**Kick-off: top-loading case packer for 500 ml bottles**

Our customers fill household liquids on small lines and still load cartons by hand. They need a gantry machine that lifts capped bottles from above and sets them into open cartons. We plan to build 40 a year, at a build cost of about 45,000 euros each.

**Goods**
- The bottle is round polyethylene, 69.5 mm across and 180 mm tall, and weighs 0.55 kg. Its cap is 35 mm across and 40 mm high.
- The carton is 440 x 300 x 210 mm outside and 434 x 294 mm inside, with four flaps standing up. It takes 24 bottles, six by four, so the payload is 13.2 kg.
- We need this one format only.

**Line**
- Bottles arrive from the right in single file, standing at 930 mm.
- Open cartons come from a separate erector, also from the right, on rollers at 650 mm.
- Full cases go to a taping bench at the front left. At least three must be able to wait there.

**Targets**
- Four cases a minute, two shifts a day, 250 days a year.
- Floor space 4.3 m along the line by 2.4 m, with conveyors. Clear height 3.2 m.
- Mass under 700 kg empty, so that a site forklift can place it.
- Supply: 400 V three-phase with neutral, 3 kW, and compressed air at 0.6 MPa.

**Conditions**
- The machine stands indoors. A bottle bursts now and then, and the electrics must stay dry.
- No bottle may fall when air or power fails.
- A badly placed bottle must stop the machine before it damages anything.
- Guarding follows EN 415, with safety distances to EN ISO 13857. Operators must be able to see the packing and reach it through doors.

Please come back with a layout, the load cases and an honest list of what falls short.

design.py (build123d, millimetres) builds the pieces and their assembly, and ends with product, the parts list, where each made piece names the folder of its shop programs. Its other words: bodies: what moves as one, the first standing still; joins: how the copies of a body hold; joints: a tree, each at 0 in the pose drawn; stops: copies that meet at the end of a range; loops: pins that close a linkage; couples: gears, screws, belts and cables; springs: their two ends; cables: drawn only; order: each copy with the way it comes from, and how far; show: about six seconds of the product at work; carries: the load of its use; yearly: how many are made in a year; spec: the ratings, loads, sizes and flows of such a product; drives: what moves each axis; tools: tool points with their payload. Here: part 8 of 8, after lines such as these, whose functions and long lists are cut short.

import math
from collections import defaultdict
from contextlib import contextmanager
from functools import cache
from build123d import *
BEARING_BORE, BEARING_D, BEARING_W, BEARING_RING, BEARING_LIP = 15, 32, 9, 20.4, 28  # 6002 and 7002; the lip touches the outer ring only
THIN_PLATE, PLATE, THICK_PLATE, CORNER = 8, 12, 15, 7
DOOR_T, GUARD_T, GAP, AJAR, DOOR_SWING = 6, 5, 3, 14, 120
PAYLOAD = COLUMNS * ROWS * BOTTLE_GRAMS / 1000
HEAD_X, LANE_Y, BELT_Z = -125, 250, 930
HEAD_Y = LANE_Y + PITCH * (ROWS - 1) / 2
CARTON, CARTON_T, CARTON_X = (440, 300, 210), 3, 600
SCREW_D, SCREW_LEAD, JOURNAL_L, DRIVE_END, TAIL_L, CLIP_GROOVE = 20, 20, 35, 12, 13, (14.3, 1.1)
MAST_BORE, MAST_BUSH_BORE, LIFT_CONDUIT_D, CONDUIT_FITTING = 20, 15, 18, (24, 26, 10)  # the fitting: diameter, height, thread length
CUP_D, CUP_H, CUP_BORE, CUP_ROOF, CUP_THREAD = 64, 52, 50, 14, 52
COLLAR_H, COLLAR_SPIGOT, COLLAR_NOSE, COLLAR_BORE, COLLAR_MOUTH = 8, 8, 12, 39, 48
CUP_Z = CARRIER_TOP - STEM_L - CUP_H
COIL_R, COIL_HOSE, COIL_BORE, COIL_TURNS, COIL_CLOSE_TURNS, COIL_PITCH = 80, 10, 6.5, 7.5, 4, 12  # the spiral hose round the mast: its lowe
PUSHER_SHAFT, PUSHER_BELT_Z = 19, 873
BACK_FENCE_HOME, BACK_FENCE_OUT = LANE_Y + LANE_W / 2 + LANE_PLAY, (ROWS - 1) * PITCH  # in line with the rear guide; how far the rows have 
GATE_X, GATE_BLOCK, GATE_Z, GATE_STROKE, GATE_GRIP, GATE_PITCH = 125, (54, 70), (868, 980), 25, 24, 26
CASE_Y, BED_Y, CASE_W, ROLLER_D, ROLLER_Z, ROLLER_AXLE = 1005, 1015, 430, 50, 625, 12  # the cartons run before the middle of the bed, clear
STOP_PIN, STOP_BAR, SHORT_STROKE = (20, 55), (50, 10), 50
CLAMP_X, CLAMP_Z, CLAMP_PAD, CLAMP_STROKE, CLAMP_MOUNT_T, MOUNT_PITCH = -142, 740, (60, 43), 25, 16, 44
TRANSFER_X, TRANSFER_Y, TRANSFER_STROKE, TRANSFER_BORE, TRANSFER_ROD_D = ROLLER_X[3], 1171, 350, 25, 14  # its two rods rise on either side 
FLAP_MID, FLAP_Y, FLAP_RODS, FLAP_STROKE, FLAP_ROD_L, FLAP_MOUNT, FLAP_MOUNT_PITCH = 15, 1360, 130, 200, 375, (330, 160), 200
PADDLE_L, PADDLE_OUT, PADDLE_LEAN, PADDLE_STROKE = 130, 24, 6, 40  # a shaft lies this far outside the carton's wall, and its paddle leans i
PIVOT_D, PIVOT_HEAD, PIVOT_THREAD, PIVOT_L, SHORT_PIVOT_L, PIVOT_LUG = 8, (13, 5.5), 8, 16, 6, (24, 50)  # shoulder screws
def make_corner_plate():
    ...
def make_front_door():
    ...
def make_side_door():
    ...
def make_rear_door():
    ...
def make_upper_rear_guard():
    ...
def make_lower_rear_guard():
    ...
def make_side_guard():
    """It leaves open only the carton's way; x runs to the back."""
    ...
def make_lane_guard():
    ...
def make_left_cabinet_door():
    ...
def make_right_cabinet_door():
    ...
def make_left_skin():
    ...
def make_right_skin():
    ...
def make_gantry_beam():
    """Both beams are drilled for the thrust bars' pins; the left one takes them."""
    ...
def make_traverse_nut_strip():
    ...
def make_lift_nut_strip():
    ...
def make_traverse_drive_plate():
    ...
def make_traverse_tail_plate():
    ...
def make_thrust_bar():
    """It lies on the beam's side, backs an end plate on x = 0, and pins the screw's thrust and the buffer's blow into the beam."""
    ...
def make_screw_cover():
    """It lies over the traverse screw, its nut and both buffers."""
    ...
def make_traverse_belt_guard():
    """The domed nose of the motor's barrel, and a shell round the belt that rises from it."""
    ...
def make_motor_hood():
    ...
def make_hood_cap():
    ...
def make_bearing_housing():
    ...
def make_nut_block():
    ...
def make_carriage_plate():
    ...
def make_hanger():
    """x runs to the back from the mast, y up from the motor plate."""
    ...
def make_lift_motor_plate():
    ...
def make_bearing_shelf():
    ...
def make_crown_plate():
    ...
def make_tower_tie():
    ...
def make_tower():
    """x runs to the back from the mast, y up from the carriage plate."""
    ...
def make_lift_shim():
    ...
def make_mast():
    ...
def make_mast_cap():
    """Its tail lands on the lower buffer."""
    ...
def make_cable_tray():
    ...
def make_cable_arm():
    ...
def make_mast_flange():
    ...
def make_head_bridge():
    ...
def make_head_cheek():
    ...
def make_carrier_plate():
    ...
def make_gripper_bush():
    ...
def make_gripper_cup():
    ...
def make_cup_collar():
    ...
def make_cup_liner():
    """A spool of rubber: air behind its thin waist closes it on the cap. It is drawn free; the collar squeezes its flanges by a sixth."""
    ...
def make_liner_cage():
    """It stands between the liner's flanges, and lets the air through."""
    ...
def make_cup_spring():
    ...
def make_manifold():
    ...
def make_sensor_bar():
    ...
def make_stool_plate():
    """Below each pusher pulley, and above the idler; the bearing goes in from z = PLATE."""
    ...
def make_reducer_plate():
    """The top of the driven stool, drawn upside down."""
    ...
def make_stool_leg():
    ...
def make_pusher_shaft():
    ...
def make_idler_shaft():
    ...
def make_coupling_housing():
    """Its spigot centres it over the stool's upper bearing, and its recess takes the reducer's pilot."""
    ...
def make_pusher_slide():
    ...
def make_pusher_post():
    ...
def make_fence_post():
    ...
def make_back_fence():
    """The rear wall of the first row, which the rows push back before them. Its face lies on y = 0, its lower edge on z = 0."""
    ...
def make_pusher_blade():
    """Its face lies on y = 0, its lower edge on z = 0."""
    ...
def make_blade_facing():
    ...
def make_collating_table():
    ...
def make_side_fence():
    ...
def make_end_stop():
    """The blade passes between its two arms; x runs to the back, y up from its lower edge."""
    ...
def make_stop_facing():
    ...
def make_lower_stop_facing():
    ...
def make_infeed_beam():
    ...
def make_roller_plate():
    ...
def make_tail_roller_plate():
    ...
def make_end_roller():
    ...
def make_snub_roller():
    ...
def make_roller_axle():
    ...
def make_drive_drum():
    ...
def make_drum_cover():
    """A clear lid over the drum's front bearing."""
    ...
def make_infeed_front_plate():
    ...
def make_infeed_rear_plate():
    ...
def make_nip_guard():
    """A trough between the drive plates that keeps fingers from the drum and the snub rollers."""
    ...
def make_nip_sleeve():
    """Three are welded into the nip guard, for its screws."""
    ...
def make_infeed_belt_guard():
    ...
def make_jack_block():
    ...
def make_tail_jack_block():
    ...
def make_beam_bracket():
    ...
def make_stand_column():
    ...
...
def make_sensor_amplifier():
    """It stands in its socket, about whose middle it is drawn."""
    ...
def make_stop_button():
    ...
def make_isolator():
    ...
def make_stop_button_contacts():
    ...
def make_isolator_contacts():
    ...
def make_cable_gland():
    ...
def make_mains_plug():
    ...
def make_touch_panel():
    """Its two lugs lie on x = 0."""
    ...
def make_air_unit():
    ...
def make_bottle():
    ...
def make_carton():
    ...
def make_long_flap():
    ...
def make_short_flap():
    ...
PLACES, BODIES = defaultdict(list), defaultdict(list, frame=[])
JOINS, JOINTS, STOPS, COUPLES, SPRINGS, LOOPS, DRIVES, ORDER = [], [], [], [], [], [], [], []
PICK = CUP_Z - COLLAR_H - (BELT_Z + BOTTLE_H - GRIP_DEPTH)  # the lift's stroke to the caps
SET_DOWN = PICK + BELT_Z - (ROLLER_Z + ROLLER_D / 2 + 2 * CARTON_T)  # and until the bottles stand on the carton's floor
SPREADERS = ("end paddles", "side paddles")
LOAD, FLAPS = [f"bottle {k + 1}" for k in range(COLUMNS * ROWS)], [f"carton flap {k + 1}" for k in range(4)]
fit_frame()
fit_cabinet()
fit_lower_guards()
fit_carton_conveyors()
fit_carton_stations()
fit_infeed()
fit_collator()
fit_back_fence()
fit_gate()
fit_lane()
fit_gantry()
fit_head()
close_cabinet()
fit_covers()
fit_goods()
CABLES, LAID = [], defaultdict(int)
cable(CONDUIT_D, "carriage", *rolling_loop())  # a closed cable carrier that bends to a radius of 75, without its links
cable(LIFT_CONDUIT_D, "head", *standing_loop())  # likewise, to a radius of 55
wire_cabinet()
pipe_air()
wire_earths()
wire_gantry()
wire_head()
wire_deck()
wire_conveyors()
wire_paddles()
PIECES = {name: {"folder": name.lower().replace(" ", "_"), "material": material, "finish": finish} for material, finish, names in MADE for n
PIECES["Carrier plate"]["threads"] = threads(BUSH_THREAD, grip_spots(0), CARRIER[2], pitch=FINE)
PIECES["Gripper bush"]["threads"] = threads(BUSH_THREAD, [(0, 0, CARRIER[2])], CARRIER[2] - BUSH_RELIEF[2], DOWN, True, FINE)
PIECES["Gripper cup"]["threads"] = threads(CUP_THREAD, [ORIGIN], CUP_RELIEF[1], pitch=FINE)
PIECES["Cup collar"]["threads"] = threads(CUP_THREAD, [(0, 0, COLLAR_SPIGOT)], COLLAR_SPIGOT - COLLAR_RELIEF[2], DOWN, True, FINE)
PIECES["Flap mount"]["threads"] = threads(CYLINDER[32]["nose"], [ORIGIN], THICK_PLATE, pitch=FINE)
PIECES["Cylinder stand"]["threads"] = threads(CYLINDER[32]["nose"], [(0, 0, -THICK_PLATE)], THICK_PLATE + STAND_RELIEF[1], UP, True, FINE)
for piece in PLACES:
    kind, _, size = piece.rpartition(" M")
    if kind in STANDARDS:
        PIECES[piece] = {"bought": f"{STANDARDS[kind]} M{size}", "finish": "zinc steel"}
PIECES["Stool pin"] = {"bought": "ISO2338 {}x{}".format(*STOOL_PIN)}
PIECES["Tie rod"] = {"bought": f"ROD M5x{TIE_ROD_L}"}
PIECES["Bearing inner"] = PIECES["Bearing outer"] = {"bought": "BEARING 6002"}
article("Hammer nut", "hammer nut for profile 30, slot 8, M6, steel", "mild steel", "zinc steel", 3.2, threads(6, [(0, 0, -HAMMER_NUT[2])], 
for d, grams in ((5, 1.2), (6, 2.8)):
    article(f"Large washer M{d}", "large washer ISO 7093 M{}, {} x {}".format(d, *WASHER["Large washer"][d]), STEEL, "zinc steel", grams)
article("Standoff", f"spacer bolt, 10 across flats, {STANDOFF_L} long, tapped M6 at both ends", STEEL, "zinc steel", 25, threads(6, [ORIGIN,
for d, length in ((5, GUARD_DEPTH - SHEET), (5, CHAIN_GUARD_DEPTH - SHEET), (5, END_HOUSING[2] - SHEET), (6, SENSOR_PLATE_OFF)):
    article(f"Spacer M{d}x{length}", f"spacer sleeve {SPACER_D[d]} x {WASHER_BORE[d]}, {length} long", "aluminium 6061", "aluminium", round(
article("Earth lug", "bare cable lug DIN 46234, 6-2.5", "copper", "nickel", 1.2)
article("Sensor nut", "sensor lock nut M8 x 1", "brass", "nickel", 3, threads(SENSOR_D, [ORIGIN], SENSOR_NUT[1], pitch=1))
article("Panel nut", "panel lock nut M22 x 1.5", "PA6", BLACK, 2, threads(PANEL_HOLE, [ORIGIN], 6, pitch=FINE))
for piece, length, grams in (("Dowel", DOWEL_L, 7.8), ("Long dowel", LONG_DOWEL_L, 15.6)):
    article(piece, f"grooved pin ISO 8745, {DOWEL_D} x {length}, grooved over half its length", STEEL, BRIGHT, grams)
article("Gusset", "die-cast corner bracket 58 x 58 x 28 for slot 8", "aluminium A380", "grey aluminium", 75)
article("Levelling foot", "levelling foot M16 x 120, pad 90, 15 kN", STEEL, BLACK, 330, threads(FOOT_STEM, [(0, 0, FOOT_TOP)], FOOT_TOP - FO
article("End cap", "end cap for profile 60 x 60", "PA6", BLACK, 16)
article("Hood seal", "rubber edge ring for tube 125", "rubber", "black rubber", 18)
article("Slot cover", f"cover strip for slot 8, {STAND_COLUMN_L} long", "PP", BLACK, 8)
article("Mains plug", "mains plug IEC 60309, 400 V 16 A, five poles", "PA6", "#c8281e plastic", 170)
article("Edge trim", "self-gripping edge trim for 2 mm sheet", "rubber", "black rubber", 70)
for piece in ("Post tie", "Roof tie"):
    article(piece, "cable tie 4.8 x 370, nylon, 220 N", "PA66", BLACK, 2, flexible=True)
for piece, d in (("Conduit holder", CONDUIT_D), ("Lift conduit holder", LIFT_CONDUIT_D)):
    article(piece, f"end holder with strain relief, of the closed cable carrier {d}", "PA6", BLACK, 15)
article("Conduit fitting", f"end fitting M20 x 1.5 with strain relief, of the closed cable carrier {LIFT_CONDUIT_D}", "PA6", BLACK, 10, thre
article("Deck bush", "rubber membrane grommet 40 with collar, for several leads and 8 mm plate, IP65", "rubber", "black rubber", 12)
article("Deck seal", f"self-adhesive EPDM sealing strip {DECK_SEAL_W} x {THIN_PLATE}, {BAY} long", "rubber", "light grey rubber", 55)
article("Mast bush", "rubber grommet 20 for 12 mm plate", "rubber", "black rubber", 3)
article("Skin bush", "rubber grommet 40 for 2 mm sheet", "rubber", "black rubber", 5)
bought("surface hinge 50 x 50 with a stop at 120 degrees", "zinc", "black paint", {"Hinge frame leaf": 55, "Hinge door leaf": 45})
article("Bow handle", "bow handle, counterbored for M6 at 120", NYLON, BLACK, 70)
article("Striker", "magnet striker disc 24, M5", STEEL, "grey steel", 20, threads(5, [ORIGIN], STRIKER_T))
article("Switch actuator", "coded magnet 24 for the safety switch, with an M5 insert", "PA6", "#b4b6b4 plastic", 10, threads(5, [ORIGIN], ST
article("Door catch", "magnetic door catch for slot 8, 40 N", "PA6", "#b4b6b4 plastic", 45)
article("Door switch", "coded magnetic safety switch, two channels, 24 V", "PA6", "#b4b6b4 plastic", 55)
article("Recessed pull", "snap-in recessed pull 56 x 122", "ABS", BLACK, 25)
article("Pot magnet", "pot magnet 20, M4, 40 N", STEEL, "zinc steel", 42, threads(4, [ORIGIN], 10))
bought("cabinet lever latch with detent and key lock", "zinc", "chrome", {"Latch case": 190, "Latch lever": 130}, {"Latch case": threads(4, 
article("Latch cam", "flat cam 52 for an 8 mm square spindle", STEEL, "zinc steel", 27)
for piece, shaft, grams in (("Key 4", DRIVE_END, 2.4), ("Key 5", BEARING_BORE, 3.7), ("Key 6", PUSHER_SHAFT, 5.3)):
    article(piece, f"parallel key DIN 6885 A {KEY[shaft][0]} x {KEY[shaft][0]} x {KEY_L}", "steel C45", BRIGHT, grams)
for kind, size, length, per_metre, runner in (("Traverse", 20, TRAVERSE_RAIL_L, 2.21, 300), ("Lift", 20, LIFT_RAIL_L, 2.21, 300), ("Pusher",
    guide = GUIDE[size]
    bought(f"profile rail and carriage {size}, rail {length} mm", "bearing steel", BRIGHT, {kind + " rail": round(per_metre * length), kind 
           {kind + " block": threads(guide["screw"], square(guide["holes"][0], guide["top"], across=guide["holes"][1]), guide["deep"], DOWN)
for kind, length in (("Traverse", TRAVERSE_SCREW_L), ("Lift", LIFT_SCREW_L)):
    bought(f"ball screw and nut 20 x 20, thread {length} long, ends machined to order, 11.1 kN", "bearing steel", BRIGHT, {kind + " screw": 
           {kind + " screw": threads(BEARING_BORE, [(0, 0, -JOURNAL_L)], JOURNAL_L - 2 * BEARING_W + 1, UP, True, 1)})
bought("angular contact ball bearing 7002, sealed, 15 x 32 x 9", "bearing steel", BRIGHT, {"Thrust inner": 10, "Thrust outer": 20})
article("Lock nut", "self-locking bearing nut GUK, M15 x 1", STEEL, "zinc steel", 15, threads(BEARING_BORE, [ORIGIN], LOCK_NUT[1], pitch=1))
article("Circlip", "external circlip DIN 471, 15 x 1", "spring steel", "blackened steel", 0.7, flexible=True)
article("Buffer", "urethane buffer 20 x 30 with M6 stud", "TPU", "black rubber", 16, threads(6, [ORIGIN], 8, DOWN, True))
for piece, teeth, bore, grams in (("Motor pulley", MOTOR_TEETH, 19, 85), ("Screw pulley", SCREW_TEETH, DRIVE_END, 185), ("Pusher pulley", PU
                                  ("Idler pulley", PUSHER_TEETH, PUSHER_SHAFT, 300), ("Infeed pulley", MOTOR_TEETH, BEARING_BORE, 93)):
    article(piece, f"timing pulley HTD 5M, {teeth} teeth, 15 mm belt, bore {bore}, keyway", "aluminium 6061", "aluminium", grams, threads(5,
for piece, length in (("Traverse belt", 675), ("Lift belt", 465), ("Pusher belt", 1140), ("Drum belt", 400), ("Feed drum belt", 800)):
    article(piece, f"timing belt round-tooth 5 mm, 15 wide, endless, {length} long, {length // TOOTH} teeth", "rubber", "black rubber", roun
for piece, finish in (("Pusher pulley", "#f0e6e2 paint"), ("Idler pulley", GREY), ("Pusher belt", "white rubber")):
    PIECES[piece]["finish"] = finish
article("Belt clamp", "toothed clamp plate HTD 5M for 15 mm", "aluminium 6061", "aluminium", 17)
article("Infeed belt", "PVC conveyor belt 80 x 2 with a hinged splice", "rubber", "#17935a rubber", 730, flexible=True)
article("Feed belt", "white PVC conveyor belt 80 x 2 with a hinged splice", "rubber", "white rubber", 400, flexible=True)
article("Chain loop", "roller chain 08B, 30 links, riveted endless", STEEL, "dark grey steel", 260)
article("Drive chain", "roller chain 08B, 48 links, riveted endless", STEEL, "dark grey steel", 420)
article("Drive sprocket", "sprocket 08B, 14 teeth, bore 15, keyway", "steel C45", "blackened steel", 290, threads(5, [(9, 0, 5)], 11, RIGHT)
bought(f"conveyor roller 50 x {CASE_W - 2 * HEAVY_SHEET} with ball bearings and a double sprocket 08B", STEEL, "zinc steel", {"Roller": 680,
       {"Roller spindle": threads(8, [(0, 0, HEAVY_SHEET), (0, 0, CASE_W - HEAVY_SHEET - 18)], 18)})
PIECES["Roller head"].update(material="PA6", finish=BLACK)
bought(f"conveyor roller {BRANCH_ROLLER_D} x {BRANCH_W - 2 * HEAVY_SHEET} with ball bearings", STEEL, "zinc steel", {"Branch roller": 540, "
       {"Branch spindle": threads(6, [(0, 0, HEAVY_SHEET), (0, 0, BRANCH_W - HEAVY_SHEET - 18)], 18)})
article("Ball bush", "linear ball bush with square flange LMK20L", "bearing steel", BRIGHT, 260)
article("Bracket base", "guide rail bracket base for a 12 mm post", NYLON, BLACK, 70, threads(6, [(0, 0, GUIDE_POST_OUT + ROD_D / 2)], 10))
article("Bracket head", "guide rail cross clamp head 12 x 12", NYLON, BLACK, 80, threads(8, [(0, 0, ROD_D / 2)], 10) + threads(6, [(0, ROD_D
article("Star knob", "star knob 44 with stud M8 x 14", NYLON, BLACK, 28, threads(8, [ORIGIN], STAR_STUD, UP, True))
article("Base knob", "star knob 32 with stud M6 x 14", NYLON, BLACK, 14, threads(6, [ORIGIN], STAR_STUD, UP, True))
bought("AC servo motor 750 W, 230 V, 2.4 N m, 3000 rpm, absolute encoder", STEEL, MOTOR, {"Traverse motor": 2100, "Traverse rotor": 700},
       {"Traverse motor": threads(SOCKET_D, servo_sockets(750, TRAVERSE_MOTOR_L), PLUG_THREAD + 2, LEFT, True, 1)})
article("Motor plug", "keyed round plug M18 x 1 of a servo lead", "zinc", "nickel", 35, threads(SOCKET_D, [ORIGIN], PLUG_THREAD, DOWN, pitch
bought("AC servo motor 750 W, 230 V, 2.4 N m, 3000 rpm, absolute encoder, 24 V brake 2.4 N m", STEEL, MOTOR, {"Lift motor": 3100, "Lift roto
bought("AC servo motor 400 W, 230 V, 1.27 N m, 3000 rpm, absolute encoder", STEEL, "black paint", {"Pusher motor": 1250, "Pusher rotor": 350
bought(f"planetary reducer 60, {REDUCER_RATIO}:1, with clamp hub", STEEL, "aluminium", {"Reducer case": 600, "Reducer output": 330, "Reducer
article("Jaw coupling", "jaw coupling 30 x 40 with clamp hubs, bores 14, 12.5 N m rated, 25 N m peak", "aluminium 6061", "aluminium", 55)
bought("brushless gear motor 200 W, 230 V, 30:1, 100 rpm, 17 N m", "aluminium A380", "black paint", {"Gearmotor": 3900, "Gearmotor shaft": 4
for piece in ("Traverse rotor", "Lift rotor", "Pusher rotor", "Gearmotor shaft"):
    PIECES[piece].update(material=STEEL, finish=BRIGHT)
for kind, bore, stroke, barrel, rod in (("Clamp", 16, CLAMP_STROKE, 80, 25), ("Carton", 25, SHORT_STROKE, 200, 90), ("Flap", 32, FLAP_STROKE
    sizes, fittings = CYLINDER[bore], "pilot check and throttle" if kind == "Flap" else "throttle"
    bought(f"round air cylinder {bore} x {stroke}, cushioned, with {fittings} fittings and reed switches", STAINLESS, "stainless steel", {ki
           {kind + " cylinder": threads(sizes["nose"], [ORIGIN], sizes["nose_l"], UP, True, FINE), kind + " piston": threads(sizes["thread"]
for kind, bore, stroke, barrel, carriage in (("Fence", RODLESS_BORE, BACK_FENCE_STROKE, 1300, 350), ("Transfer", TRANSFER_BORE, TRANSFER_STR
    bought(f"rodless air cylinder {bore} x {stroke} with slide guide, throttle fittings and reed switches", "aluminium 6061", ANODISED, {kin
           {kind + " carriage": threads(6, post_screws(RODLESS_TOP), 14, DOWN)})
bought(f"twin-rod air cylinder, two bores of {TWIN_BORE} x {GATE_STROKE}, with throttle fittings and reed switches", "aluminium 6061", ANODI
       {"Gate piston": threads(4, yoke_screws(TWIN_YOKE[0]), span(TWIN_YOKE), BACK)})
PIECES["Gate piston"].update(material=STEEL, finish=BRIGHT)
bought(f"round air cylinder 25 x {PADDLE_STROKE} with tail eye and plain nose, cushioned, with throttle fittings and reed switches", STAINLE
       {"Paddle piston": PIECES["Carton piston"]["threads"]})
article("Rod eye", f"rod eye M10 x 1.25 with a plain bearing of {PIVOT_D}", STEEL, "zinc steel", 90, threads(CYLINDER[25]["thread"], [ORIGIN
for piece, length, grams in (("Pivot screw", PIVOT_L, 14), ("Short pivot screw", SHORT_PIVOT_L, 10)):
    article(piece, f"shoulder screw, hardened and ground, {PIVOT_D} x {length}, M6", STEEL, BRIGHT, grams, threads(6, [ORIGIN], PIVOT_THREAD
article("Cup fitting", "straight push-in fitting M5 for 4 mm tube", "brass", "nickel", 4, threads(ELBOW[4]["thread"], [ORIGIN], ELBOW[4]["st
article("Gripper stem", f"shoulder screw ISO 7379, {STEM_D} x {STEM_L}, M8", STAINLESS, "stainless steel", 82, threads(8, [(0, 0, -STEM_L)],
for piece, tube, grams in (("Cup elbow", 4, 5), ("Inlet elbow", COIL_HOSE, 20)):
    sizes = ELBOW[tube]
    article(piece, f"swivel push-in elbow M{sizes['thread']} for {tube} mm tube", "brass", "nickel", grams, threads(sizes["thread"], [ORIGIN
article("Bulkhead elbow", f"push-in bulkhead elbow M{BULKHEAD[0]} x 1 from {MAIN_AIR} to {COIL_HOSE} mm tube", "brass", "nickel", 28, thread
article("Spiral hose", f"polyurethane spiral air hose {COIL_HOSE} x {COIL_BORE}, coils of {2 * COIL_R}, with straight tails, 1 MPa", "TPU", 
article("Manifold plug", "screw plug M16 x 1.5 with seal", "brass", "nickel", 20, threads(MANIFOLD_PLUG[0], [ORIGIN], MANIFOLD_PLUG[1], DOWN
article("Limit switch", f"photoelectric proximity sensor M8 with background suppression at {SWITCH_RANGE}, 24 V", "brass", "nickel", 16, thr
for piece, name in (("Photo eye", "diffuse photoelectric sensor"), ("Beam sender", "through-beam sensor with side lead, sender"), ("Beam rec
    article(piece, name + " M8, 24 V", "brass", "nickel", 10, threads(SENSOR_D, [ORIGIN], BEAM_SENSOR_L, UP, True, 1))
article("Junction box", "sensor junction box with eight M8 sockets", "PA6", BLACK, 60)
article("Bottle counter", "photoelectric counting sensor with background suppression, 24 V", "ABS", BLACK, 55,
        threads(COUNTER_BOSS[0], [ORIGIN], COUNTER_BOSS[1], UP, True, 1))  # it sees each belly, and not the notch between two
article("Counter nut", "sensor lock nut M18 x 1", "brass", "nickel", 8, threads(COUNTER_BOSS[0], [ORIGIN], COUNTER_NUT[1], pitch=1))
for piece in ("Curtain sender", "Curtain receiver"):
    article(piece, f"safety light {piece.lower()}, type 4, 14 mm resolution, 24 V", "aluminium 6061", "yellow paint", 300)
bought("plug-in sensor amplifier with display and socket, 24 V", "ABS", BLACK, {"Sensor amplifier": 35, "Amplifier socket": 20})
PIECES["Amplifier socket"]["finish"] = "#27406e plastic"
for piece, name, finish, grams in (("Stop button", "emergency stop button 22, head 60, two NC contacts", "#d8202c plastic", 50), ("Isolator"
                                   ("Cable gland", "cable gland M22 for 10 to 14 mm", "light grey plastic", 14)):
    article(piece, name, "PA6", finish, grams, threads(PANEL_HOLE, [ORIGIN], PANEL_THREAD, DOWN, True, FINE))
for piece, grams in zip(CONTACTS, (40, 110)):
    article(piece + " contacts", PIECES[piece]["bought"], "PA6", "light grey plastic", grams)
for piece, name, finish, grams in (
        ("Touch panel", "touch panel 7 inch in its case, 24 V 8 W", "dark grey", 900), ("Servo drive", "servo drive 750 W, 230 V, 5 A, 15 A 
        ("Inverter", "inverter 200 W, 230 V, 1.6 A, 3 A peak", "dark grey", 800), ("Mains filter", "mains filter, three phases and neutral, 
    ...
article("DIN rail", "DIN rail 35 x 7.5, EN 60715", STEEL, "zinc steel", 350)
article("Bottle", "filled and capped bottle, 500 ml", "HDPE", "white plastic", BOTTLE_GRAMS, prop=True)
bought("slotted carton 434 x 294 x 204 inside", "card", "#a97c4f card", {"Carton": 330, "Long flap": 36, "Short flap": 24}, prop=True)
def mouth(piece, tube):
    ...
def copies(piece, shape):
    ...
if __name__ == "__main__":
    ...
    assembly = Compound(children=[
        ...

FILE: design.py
        *copies("Outfeed chain cover", make_outfeed_chain_cover()),  # Outfeed chain cover
        *copies("Outfeed front channel", make_outfeed_front_channel()),  # Outfeed front channel
        *copies("Station rear channel", make_station_rear_channel()),  # Station rear channel
        *copies("Station chain cover", make_station_chain_cover()),  # Station chain cover
        *copies("Station front channel", make_station_front_channel()),  # Station front channel
        *copies("Link plate", make_link_plate()),  # Link plate
        *copies("Roller motor plate", make_roller_motor_plate()),  # Roller motor plate
        *copies("Gearmotor", make_gearmotor()),  # Gearmotor
        *copies("Gearmotor shaft", make_gearmotor_shaft()),  # Gearmotor shaft
        *copies("Drive sprocket", make_drive_sprocket()),  # Drive sprocket
        *copies("Drive chain", make_drive_chain()),  # Drive chain
        *copies("Chain guard", make_chain_guard()),  # Chain guard
        *copies("Branch leg tie", make_branch_leg_tie()),  # Branch leg tie
        *copies("Branch right channel", make_branch_right_channel()),  # Branch right channel
        *copies("Branch spindle", make_branch_spindle()),  # Branch spindle
        *copies("Plain spindle", make_plain_spindle()),  # Plain spindle
        *copies("Branch roller", make_branch_roller()),  # Branch roller
        *copies("Branch left channel", make_branch_left_channel()),  # Branch left channel
        *copies("Outfeed stop", make_outfeed_stop()),  # Outfeed stop
        *copies("Photo eye", make_photo_eye()),  # Photo eye
        *copies("Sensor nut", make_sensor_nut()),  # Sensor nut
        *copies("Branch stop", make_branch_stop()),  # Branch stop
        *copies("Stop bar", make_stop_bar()),  # Stop bar
        *copies("Carton cylinder", make_carton_cylinder()),  # Carton cylinder
        *copies("Carton piston", make_carton_piston()),  # Carton piston
        *copies("Stop pin", make_stop_pin()),  # Stop pin
        *copies("Clamp mount", make_clamp_mount()),  # Clamp mount
        *copies("Gate cylinder", make_gate_cylinder()),  # Gate cylinder
        *copies("Gate piston", make_gate_piston()),  # Gate piston
        *copies("Clamp pad", make_clamp_pad()),  # Clamp pad
        *copies("Clamp cylinder", make_clamp_cylinder()),  # Clamp cylinder
        *copies("Clamp piston", make_clamp_piston()),  # Clamp piston
        *copies("Carton guide", make_carton_guide()),  # Carton guide
        *copies("Transfer mount", make_transfer_mount()),  # Transfer mount
        *copies("Transfer cylinder", make_transfer_cylinder()),  # Transfer cylinder
        *copies("Transfer carriage", make_transfer_carriage()),  # Transfer carriage
        *copies("Transfer yoke", make_transfer_yoke()),  # Transfer yoke
        *copies("Eye bracket", make_eye_bracket()),  # Eye bracket
        *copies("Ball bush", make_ball_bush()),  # Ball bush
        *copies("Transfer plate", make_transfer_plate()),  # Transfer plate
        *copies("Transfer rod", make_transfer_rod()),  # Transfer rod
        *copies("Flap mount", make_flap_mount()),  # Flap mount
        *copies("Cylinder stand", make_cylinder_stand()),  # Cylinder stand
        *copies("Flap cylinder", make_flap_cylinder()),  # Flap cylinder
        *copies("Flap piston", make_flap_piston()),  # Flap piston
        *copies("Push rod", make_push_rod()),  # Push rod
        *copies("Flap rod", make_flap_rod()),  # Flap rod
        *copies("Flap long bar", make_flap_long_bar()),  # Flap long bar
        *copies("Flap cross bar", make_flap_cross_bar()),  # Flap cross bar
        *copies("Flap arm", make_flap_arm()),  # Flap arm
        *copies("Pivot lug", make_pivot_lug()),  # Pivot lug
        *copies("Paddle bearing", make_paddle_bearing()),  # Paddle bearing
        *copies("End paddle shaft", make_end_paddle_shaft()),  # End paddle shaft
        *copies("Side paddle shaft", make_side_paddle_shaft()),  # Side paddle shaft
        *copies("End paddle", make_end_paddle()),  # End paddle
        *copies("Side paddle", make_side_paddle()),  # Side paddle
        *copies("Paddle crank", make_paddle_crank()),  # Paddle crank
        *copies("Paddle lever", make_paddle_lever()),  # Paddle lever
        *copies("End tie bar", make_end_tie_bar()),  # End tie bar
        *copies("Side tie bar", make_side_tie_bar()),  # Side tie bar
        *copies("Paddle cylinder", make_paddle_cylinder()),  # Paddle cylinder
        *copies("Paddle piston", make_paddle_piston()),  # Paddle piston
        *copies("Rod eye", make_rod_eye()),  # Rod eye
        *copies("Pivot screw", make_pivot_screw()),  # Pivot screw
        *copies("Short pivot screw", make_pivot_screw(SHORT_PIVOT_L)),  # Short pivot screw
        *copies("Infeed beam", make_infeed_beam()),  # Infeed beam
        *copies("Roller axle", make_roller_axle()),  # Roller axle
        *copies("End roller", make_end_roller()),  # End roller
        *copies("Bearing inner", make_bearing_inner()),  # Bearing inner
        *copies("Bearing outer", make_bearing_outer()),  # Bearing outer
        *copies("Roller plate", make_roller_plate()),  # Roller plate
        *copies("Tail roller plate", make_tail_roller_plate()),  # Tail roller plate
        *copies("Tail jack block", make_tail_jack_block()),  # Tail jack block
        *copies("Infeed rear plate", make_infeed_rear_plate()),  # Infeed rear plate
        *copies("Drive drum", make_drive_drum()),  # Drive drum
        *copies("Key 5", make_key(BEARING_BORE)),  # Key 5
        *copies("Snub roller", make_snub_roller()),  # Snub roller
        *copies("Infeed front plate", make_infeed_front_plate()),  # Infeed front plate
        *copies("Jack block", make_jack_block()),  # Jack block
        *copies("Drum cover", make_drum_cover()),  # Drum cover
        *copies("Infeed pulley", make_infeed_pulley()),  # Infeed pulley
        *copies("Drum belt", make_drum_belt()),  # Drum belt
        *copies("Infeed belt", make_infeed_belt()),  # Infeed belt
        *copies("Infeed belt guard", make_infeed_belt_guard()),  # Infeed belt guard
        *copies("Nip guard", make_nip_guard()),  # Nip guard
        *copies("Beam bracket", make_beam_bracket()),  # Beam bracket
        *copies("Stand bar", make_stand_bar()),  # Stand bar
        *copies("Stand column", make_stand_column()),  # Stand column
        *copies("Stand shoe", make_stand_shoe()),  # Stand shoe
        *copies("Slot cover", make_slot_cover()),  # Slot cover
        *copies("Stand cap", make_stand_cap()),  # Stand cap
        *copies("End cap", make_end_cap()),  # End cap
        *copies("Stand plate", make_stand_plate()),  # Stand plate
        *copies("Collating table", make_collating_table()),  # Collating table
        *copies("End stop", make_end_stop()),  # End stop
        *copies("Stop facing", make_stop_facing()),  # Stop facing
        *copies("Lower stop facing", make_lower_stop_facing()),  # Lower stop facing
        *copies("Side fence", make_side_fence()),  # Side fence
        *copies("Pusher rail", make_pusher_rail()),  # Pusher rail
        *copies("Pusher block", make_pusher_block()),  # Pusher block
        *copies("Stool plate", make_stool_plate()),  # Stool plate
        *copies("Reducer plate", make_reducer_plate()),  # Reducer plate
        *copies("Idler shaft", make_idler_shaft()),  # Idler shaft
        *copies("Key 6", make_key(PUSHER_SHAFT)),  # Key 6

        *copies("Pusher pulley", make_pusher_pulley()),  # Pusher pulley
        *copies("Idler pulley", make_pusher_pulley()),  # Idler pulley
        *copies("Pusher shaft", make_pusher_shaft()),  # Pusher shaft
        *copies("Pusher belt", make_pusher_belt()),  # Pusher belt
        *copies("Stool leg", make_stool_leg()),  # Stool leg
        *copies("Stool pin", make_stool_pin()),  # Stool pin
        *copies("Buffer", make_buffer()),  # Buffer
        *copies("Coupling housing", make_coupling_housing()),  # Coupling housing
        *copies("Reducer case", make_reducer_case()),  # Reducer case
        *copies("Reducer output", make_reducer_output()),  # Reducer output
        *copies("Reducer input", make_reducer_input()),  # Reducer input
        *copies("Jaw coupling", make_jaw_coupling()),  # Jaw coupling
        *copies("Pusher motor", make_pusher_motor()),  # Pusher motor
        *copies("Pusher rotor", make_pusher_rotor()),  # Pusher rotor
        *copies("Pusher slide", make_pusher_slide()),  # Pusher slide
        *copies("Pusher post", make_pusher_post()),  # Pusher post
        *copies("Belt clamp", make_belt_clamp()),  # Belt clamp
        *copies("Pusher blade", make_pusher_blade()),  # Pusher blade
        *copies("Blade facing", make_blade_facing()),  # Blade facing
        *copies("Fence cylinder", make_fence_cylinder()),  # Fence cylinder
        *copies("Fence carriage", make_fence_carriage()),  # Fence carriage
        *copies("Fence post", make_fence_post()),  # Fence post
        *copies("Back fence", make_back_fence()),  # Back fence
        *copies("Sensor amplifier", make_sensor_amplifier()),  # Sensor amplifier
        *copies("Gate block", make_gate_block()),  # Gate block
        *copies("Gate finger", make_gate_finger()),  # Gate finger
        *copies("Sensor plate", make_sensor_plate()),  # Sensor plate
        *copies("Bottle counter", make_bottle_counter()),  # Bottle counter
        *copies("Bracket base", make_bracket_base()),  # Bracket base
        *copies("Guide post", make_guide_post()),  # Guide post
        *copies("Base knob", make_base_knob()),  # Base knob
        *copies("Front guide stiffener", make_front_guide_stiffener()),  # Front guide stiffener
        *copies("Front guide bar", make_front_guide_bar()),  # Front guide bar
        *copies("Front guide strip", make_front_guide_strip()),  # Front guide strip
        *copies("Guide arm", make_guide_arm()),  # Guide arm
        *copies("Bracket head", make_bracket_head()),  # Bracket head
        *copies("Star knob", make_star_knob()),  # Star knob
        *copies("Rear guide bar", make_rear_guide_bar()),  # Rear guide bar
        *copies("Rear guide", make_rear_guide()),  # Rear guide
        *copies("Entry guide", make_entry_guide()),  # Entry guide
        *copies("Deflector", make_deflector()),  # Deflector
        *copies("Crossing guide", make_crossing_guide()),  # Crossing guide
        *copies("Feed guide", make_feed_guide()),  # Feed guide
        *copies("Long guide post", make_long_guide_post()),  # Long guide post
        *copies("Feed bed", make_feed_bed()),  # Feed bed
        *copies("Feed front plate", make_feed_front_plate()),  # Feed front plate
        *copies("Feed rear plate", make_feed_rear_plate()),  # Feed rear plate
        *copies("Take up plate", make_take_up_plate()),  # Take up plate
        *copies("Feed belt", make_feed_belt()),  # Feed belt
        *copies("Feed drum belt", make_feed_drum_belt()),  # Feed drum belt
        *copies("Feed belt guard", make_feed_belt_guard()),  # Feed belt guard
        *copies("End housing", make_end_housing()),  # End housing
        *copies("Nip sleeve", make_nip_sleeve()),  # Nip sleeve
        *copies("Sensor upright", make_sensor_upright()),  # Sensor upright
        *copies("Amplifier socket", make_amplifier_socket()),  # Amplifier socket
        *copies("Counter nut", make_counter_nut()),  # Counter nut
        *copies("Gantry beam", make_gantry_beam()),  # Gantry beam
        *copies("Traverse nut strip", make_traverse_nut_strip()),  # Traverse nut strip
        *copies("Traverse rail", make_traverse_rail()),  # Traverse rail
        *copies("Traverse block", make_traverse_block()),  # Traverse block
        *copies("Cable tray", make_cable_tray()),  # Cable tray
        *copies("Conduit holder", make_conduit_holder()),  # Conduit holder
        *copies("Carriage plate", make_carriage_plate()),  # Carriage plate
        *copies("Hanger", make_hanger()),  # Hanger
        *copies("Tower", make_tower()),  # Tower
        *copies("Bearing shelf", make_bearing_shelf()),  # Bearing shelf
        *copies("Lift screw", make_lift_screw()),  # Lift screw
        *copies("Lift nut", make_lift_nut()),  # Lift nut
        *copies("Nut block", make_nut_block()),  # Nut block
        *copies("Bearing housing", make_bearing_housing()),  # Bearing housing
        *copies("Thrust inner", make_thrust_inner()),  # Thrust inner
        *copies("Thrust outer", make_thrust_outer()),  # Thrust outer
        *copies("Lock nut", make_lock_nut()),  # Lock nut
        *copies("Key 4", make_key(DRIVE_END)),  # Key 4
        *copies("Screw pulley", make_screw_pulley()),  # Screw pulley
        *copies("Crown plate", make_crown_plate()),  # Crown plate
        *copies("Tower tie", make_tower_tie()),  # Tower tie
        *copies("Limit switch", make_limit_switch()),  # Limit switch
        *copies("Circlip", make_circlip()),  # Circlip
        *copies("Lift motor plate", make_lift_motor_plate()),  # Lift motor plate
        *copies("Lift motor", make_lift_motor()),  # Lift motor
        *copies("Lift rotor", make_lift_rotor()),  # Lift rotor
        *copies("Motor pulley", make_motor_pulley()),  # Motor pulley
        *copies("Lift belt", make_lift_belt()),  # Lift belt
        *copies("Cable arm", make_cable_arm()),  # Cable arm
        *copies("Lift conduit holder", make_conduit_holder(LIFT_CONDUIT_D)),  # Lift conduit holder
        *copies("Traverse drive plate", make_traverse_drive_plate()),  # Traverse drive plate
        *copies("Thrust bar", make_thrust_bar()),  # Thrust bar
        *copies("Traverse screw", make_traverse_screw()),  # Traverse screw
        *copies("Traverse nut", make_traverse_nut()),  # Traverse nut
        *copies("Traverse motor", make_traverse_motor()),  # Traverse motor
        *copies("Traverse rotor", make_traverse_rotor()),  # Traverse rotor
        *copies("Traverse belt", make_traverse_belt()),  # Traverse belt
        *copies("Traverse belt guard", make_traverse_belt_guard()),  # Traverse belt guard
        *copies("Tie rod", make_tie_rod()),  # Tie rod
        *copies("Hood seal", make_hood_seal()),  # Hood seal
        *copies("Motor hood", make_motor_hood()),  # Motor hood
        *copies("Hood cap", make_hood_cap()),  # Hood cap
        *copies("Motor plug", make_motor_plug()),  # Motor plug
        *copies("Long dowel", make_long_dowel()),  # Long dowel
        *copies("Dowel", make_dowel()),  # Dowel
        *copies("Traverse tail plate", make_traverse_tail_plate()),  # Traverse tail plate
        *copies("Screw cover", make_screw_cover()),  # Screw cover
        *copies("Mast", make_mast()),  # Mast
        *copies("Lift nut strip", make_lift_nut_strip()),  # Lift nut strip
        *copies("Lift rail", make_lift_rail()),  # Lift rail
        *copies("Lift block", make_lift_block()),  # Lift block
        *copies("Mast cap", make_mast_cap()),  # Mast cap
        *copies("Conduit fitting", make_conduit_fitting()),  # Conduit fitting
        *copies("Mast flange", make_mast_flange()),  # Mast flange
        *copies("Lift shim", make_lift_shim()),  # Lift shim
        *copies("Carrier plate", make_carrier_plate()),  # Carrier plate
        *copies("Manifold", make_manifold()),  # Manifold
        *copies("Cup elbow", make_cup_elbow()),  # Cup elbow
        *copies("Manifold plug", make_manifold_plug()),  # Manifold plug
        *copies("Gripper bush", make_gripper_bush()),  # Gripper bush
        *copies("Gripper stem", make_gripper_stem()),  # Gripper stem
        *copies("Cup spring", make_cup_spring()),  # Cup spring
        *copies("Gripper cup", make_gripper_cup()),  # Gripper cup
        *copies("Liner cage", make_liner_cage()),  # Liner cage
        *copies("Cup liner", make_cup_liner()),  # Cup liner
        *copies("Cup collar", make_cup_collar()),  # Cup collar
        *copies("Cup fitting", make_cup_fitting()),  # Cup fitting
        *copies("Sensor bar", make_sensor_bar()),  # Sensor bar
        *copies("Beam sender", make_beam_sender()),  # Beam sender
        *copies("Head cheek", make_head_cheek()),  # Head cheek
        *copies("Beam receiver", make_beam_receiver()),  # Beam receiver
        *copies("Inlet elbow", make_inlet_elbow()),  # Inlet elbow
        *copies("Bulkhead elbow", make_bulkhead_elbow()),  # Bulkhead elbow
        *copies("Spiral hose", make_spiral_hose()),  # Spiral hose
        *copies("Junction box", make_junction_box()),  # Junction box
        *copies("Head bridge", make_head_bridge()),  # Head bridge
        *copies("Mast bush", make_cable_bush(PLATE, MAST_BORE, MAST_BUSH_BORE)),  # Mast bush
        *copies("Left cabinet door", make_left_cabinet_door()),  # Left cabinet door
        *copies("Recessed pull", make_recessed_pull()),  # Recessed pull
        *copies("Hinge frame leaf", make_hinge_frame_leaf()),  # Hinge frame leaf
        *copies("Hinge door leaf", make_hinge_door_leaf()),  # Hinge door leaf
        *copies("Right cabinet door", make_right_cabinet_door()),  # Right cabinet door
        *copies("Latch case", make_latch_case()),  # Latch case
        *copies("Latch lever", make_latch_lever()),  # Latch lever
        *copies("Latch cam", make_latch_cam()),  # Latch cam
        *copies("Left skin", make_left_skin()),  # Left skin
        *copies("Stop button", make_stop_button()),  # Stop button
        *copies("Panel nut", make_panel_nut()),  # Panel nut
        *copies("Stop button contacts", make_stop_button_contacts()),  # Stop button contacts
        *copies("Right skin", make_right_skin()),  # Right skin
        *copies("Isolator", make_isolator()),  # Isolator
        *copies("Isolator contacts", make_isolator_contacts()),  # Isolator contacts
        *copies("Cable gland", make_cable_gland()),  # Cable gland
        *copies("Air unit", make_air_unit()),  # Air unit
        *copies("Mains plug", make_mains_plug()),  # Mains plug
        *copies("Corner plate", make_corner_plate()),  # Corner plate
        *copies("Post tie", make_post_tie()),  # Post tie
        *copies("Roof tie", make_roof_tie()),  # Roof tie
        *copies("Lower rear guard", make_lower_rear_guard()),  # Lower rear guard
        *copies("Rear door", make_rear_door()),  # Rear door
        *copies("Upper rear guard", make_upper_rear_guard()),  # Upper rear guard
        *copies("Curtain sender", make_curtain_sender()),  # Curtain sender
        *copies("Curtain receiver", make_curtain_receiver()),  # Curtain receiver
        *copies("Side guard", make_side_guard()),  # Side guard
        *copies("Lane guard", make_lane_guard()),  # Lane guard
        *copies("Touch panel", make_touch_panel()),  # Touch panel
        *copies("Door catch", make_door_catch()),  # Door catch
        *copies("Door switch", make_door_switch()),  # Door switch
        *copies("Side door", make_side_door()),  # Side door
        *copies("Bow handle", make_bow_handle()),  # Bow handle
        *copies("Striker", make_striker()),  # Striker
        *copies("Switch actuator", make_switch_actuator()),  # Switch actuator
        *copies("Front door", make_front_door()),  # Front door
        *copies("Bottle", make_bottle()),  # Bottle
        *copies("Carton", make_carton()),  # Carton
        *copies("Long flap", make_long_flap()),  # Long flap
        *copies("Short flap", make_short_flap()),  # Short flap
        *copies("Button screw M4x12", make_button_screw(4, 12)),  # Button screw M4x12
        *copies("Button screw M5x10", make_button_screw(5, 10)),  # Button screw M5x10
        *copies("Button screw M5x12", make_button_screw(5, 12)),  # Button screw M5x12
        *copies("Button screw M5x16", make_button_screw(5, 16)),  # Button screw M5x16
        *copies("Button screw M6x12", make_button_screw(6, 12)),  # Button screw M6x12
        *copies("Button screw M6x16", make_button_screw(6, 16)),  # Button screw M6x16
        *copies("Button screw M6x20", make_button_screw(6, 20)),  # Button screw M6x20
        *copies("Button screw M6x8", make_button_screw(6, 8)),  # Button screw M6x8
        *copies("Button screw M8x16", make_button_screw(8, 16)),  # Button screw M8x16
        *copies("Button screw M8x20", make_button_screw(8, 20)),  # Button screw M8x20
        *copies("Cap screw M3x20", make_cap_screw(3, 20)),  # Cap screw M3x20
        *copies("Cap screw M4x12", make_cap_screw(4, 12)),  # Cap screw M4x12
        *copies("Cap screw M4x16", make_cap_screw(4, 16)),  # Cap screw M4x16
        *copies("Cap screw M4x35", make_cap_screw(4, 35)),  # Cap screw M4x35
        *copies("Cap screw M4x6", make_cap_screw(4, 6)),  # Cap screw M4x6
        *copies("Cap screw M4x8", make_cap_screw(4, 8)),  # Cap screw M4x8
        *copies("Cap screw M5x100", make_cap_screw(5, 100)),  # Cap screw M5x100
        *copies("Cap screw M5x110", make_cap_screw(5, 110)),  # Cap screw M5x110
        *copies("Cap screw M5x120", make_cap_screw(5, 120)),  # Cap screw M5x120
        *copies("Cap screw M5x16", make_cap_screw(5, 16)),  # Cap screw M5x16
        *copies("Cap screw M5x18", make_cap_screw(5, 18)),  # Cap screw M5x18
        *copies("Cap screw M5x20", make_cap_screw(5, 20)),  # Cap screw M5x20
        *copies("Cap screw M5x25", make_cap_screw(5, 25)),  # Cap screw M5x25
        *copies("Cap screw M5x30", make_cap_screw(5, 30)),  # Cap screw M5x30
        *copies("Cap screw M5x35", make_cap_screw(5, 35)),  # Cap screw M5x35
        *copies("Cap screw M5x50", make_cap_screw(5, 50)),  # Cap screw M5x50
        *copies("Cap screw M5x60", make_cap_screw(5, 60)),  # Cap screw M5x60
        *copies("Cap screw M6x10", make_cap_screw(6, 10)),  # Cap screw M6x10
        *copies("Cap screw M6x12", make_cap_screw(6, 12)),  # Cap screw M6x12
        *copies("Cap screw M6x140", make_cap_screw(6, 140)),  # Cap screw M6x140
        *copies("Cap screw M6x16", make_cap_screw(6, 16)),  # Cap screw M6x16
        *copies("Cap screw M6x20", make_cap_screw(6, 20)),  # Cap screw M6x20
        *copies("Cap screw M6x25", make_cap_screw(6, 25)),  # Cap screw M6x25
        *copies("Cap screw M6x30", make_cap_screw(6, 30)),  # Cap screw M6x30
        *copies("Cap screw M6x40", make_cap_screw(6, 40)),  # Cap screw M6x40
        *copies("Cap screw M6x45", make_cap_screw(6, 45)),  # Cap screw M6x45
        *copies("Cap screw M6x70", make_cap_screw(6, 70)),  # Cap screw M6x70
        *copies("Cap screw M6x80", make_cap_screw(6, 80)),  # Cap screw M6x80
        *copies("Cap screw M6x90", make_cap_screw(6, 90)),  # Cap screw M6x90
        *copies("Cap screw M8x120", make_cap_screw(8, 120)),  # Cap screw M8x120
        *copies("Cap screw M8x20", make_cap_screw(8, 20)),  # Cap screw M8x20
        *copies("Cap screw M8x25", make_cap_screw(8, 25)),  # Cap screw M8x25
        *copies("Cap screw M8x30", make_cap_screw(8, 30)),  # Cap screw M8x30
        *copies("Cap screw M8x40", make_cap_screw(8, 40)),  # Cap screw M8x40
        *copies("Cap screw M8x70", make_cap_screw(8, 70)),  # Cap screw M8x70
        *copies("Clinch nut M4", make_clinch_nut(4)),  # Clinch nut M4
        *copies("Clinch nut M6", make_clinch_nut(6)),  # Clinch nut M6
        *copies("Hex bolt M6x16", make_hex_bolt(6, 16)),  # Hex bolt M6x16
        *copies("Hex bolt M6x60", make_hex_bolt(6, 60)),  # Hex bolt M6x60
        *copies("Hex bolt M8x16", make_hex_bolt(8, 16)),  # Hex bolt M8x16
        *copies("Large washer M5", make_large_washer(5)),  # Large washer M5
        *copies("Large washer M6", make_large_washer(6)),  # Large washer M6
        *copies("Nut M16", make_nut(16)),  # Nut M16
        *copies("Nut M4", make_nut(4)),  # Nut M4
        *copies("Nut M5", make_nut(5)),  # Nut M5
        *copies("Nut M6", make_nut(6)),  # Nut M6
        *copies("Set screw M5x8", make_set_screw(5, 8)),  # Set screw M5x8
        *copies("Set screw M6x10", make_set_screw(6, 10)),  # Set screw M6x10
        *copies("Stud M6x12", make_stud(6, 12)),  # Stud M6x12
        *copies("Sunk screw M4x12", make_sunk_screw(4, 12)),  # Sunk screw M4x12
        *copies("Sunk screw M5x20", make_sunk_screw(5, 20)),  # Sunk screw M5x20
        *copies("Sunk screw M5x35", make_sunk_screw(5, 35)),  # Sunk screw M5x35
        *copies("Sunk screw M6x12", make_sunk_screw(6, 12)),  # Sunk screw M6x12
        *copies("Sunk screw M6x16", make_sunk_screw(6, 16)),  # Sunk screw M6x16
        *copies("Sunk screw M6x20", make_sunk_screw(6, 20)),  # Sunk screw M6x20
        *copies("Sunk screw M8x30", make_sunk_screw(8, 30)),  # Sunk screw M8x30
        *copies("Washer M6", make_washer(6)),  # Washer M6
        *copies("Washer M8", make_washer(8)),  # Washer M8
    ])

product = {
    "name": "Bottle case packing gantry machine",
    "yearly": 40,
    "pieces": PIECES,
    "bodies": BODIES,
    "joins": JOINS,
    "joints": JOINTS,
    "stops": STOPS,
    "couples": COUPLES,
    "springs": SPRINGS,
    "loops": LOOPS,
    "drives": DRIVES,
    "tools": [{"on": "Carrier plate-1", "at": [HEAD_X, HEAD_Y, CUP_Z - COLLAR_H], "payload_kg": PAYLOAD}],
    "carries": [{"on": ["Carrier plate-1"], "newtons": round(9.81 * PAYLOAD)}],

    # Rails
    #   400/230 V, 3 phases + N + PE, 16 A: cord 5 x 2.5 mm2, gland, isolator, mains filter, breaker 1, contactors 2 and 1 in series, terminal row.
    #     The three servo drives (5 A, 15 A peak) and three inverters (1.6 A, 3 A peak) are spread over the phases.
    #     PE runs unswitched beside them to the earth terminals; from there a lead goes to each door and skin, the frame, the deck and the outfeed, and a core to each motor.
    #     The cores of one run are drawn as one cable
    #   24 V DC, 10 A: breaker 2, power supply, fuse block. Its four channels of 2 A feed controller and touch panel; safety relay, curtains and brake; valves; sensors. 4.5 A in all.
    #   Air, 0.6 MPa: air unit with its dump valve outside the cabinet, valve bank.
    # Loads
    #   Traverse motor 750 W, 4.4 A, 13 A peak: servo drive 1; power 4 x 1.5 mm2 and encoder lead, up the left middle post to two plugs that pass the hood.
    #   Lift motor 750 W and its brake (24 V 0.5 A, through the safety relay and the drive's brake output in series): servo drive 2; power with brake pair and encoder lead, through the rolling conduit.
    #   Pusher motor 400 W, 2.8 A, 8.4 A peak: servo drive 3; power and encoder lead through the deck.
    #   Infeed, roller and feed gear motors, 200 W, 1.2 A: inverters 1 to 3; a lead each, with the Hall sensors' cores, through the right and the back skin.
    #   Cups: valve 1 (5/2, two coils). Its port A feeds the regulator (0.2 MPa) and its check valve, an 8 mm hose through the conduit to the carriage, the spiral hose to the manifold, and 24 hoses of 4 mm.
    #     Its port B opens the check valve through a 4 mm pilot hose, and the liners vent. When the air is dumped there is no pilot pressure, and they keep their grip.
    #   Gate, carton stop, carton clamp, flap frame, back fence (5/3, vented in the middle), and at 0.3 MPa transfer and paddles: valves 2 to 8; two 6 mm hoses to each cylinder. Check valves keep the flap frame from falling.
    #   Controller inputs: 4 limit switches, 16 reed switches, the row's eye through its amplifier and the bottle counter, a lead each; 4 jam beams through the head's junction box.
    #     The transfer starts only while its own eye and the outfeed stop's both see a case, and the branch stop's sees none.
    #   Touch panel: a lead through the back skin.
    #   Stop button, 4 door switches and 2 light curtains: two channels each to the safety relay. It dumps the air and orders a quick stop at once; 0.1 s later it
    #     opens safe torque off of all six drives, the brake's feed and both contactors. A curtain is gated only while a carton passes it, with head and flap frame up.
    "cables": CABLES,
    "order": ORDER,
    "show": [
        {"move": {"left door": -AJAR, "right door": -AJAR}, "seconds": 0.5},
        {"move": {"flap frame": -FLAP_STROKE, "carton stop": SHORT_STROKE, "gate": GATE_STROKE, "infeed": 180, "feed": 180}, "seconds": 0.7},
        {"move": {"lift": -PICK, **dict.fromkeys(LOAD, PICK), "carton": CARTON_X - HEAD_X, "rollers": round(math.degrees((CARTON_X - HEAD_X) / (ROLLER_D / 2)))}, "seconds": 2.8},
        {"move": {"lift": 0, "carton clamp": CLAMP_STROKE - 2, "flap frame": 0, **dict.fromkeys(FLAPS, 4)}, "seconds": 0.8},
        {"move": {"traverse": CASE_Y - HEAD_Y, **dict.fromkeys(SPREADERS, -PADDLE_STROKE), **dict.fromkeys(FLAPS, 16), "back fence": -BACK_FENCE_OUT, "transfer": TRANSFER_STROKE}, "seconds": 1.3},
        {"move": {"lift": -SET_DOWN, "pusher": BACK_FENCE_OUT, "back fence": 0, "transfer": 0}, "seconds": 1.3},
        {"move": {"lift": CUP_H - SET_DOWN, **dict.fromkeys(LOAD, PICK - CUP_H)}, "seconds": 0.2},
        {"move": {"lift": PICK - SET_DOWN, **dict.fromkeys(LOAD, 0), "pusher": 0, "gate": 0, "infeed": 540, "feed": 540}, "seconds": 0.7},
    ],
    "spec": {
        "grams": 550000,
        "volts": 400,
        "watts": 3000,
        "flows": [{"of": "air", "bar": 2, "in": mouth("Inlet elbow", COIL_HOSE), "out": mouth("Cup elbow", 4), "bore": 2}],  # to the farthest of the 24 outlets
    },
}
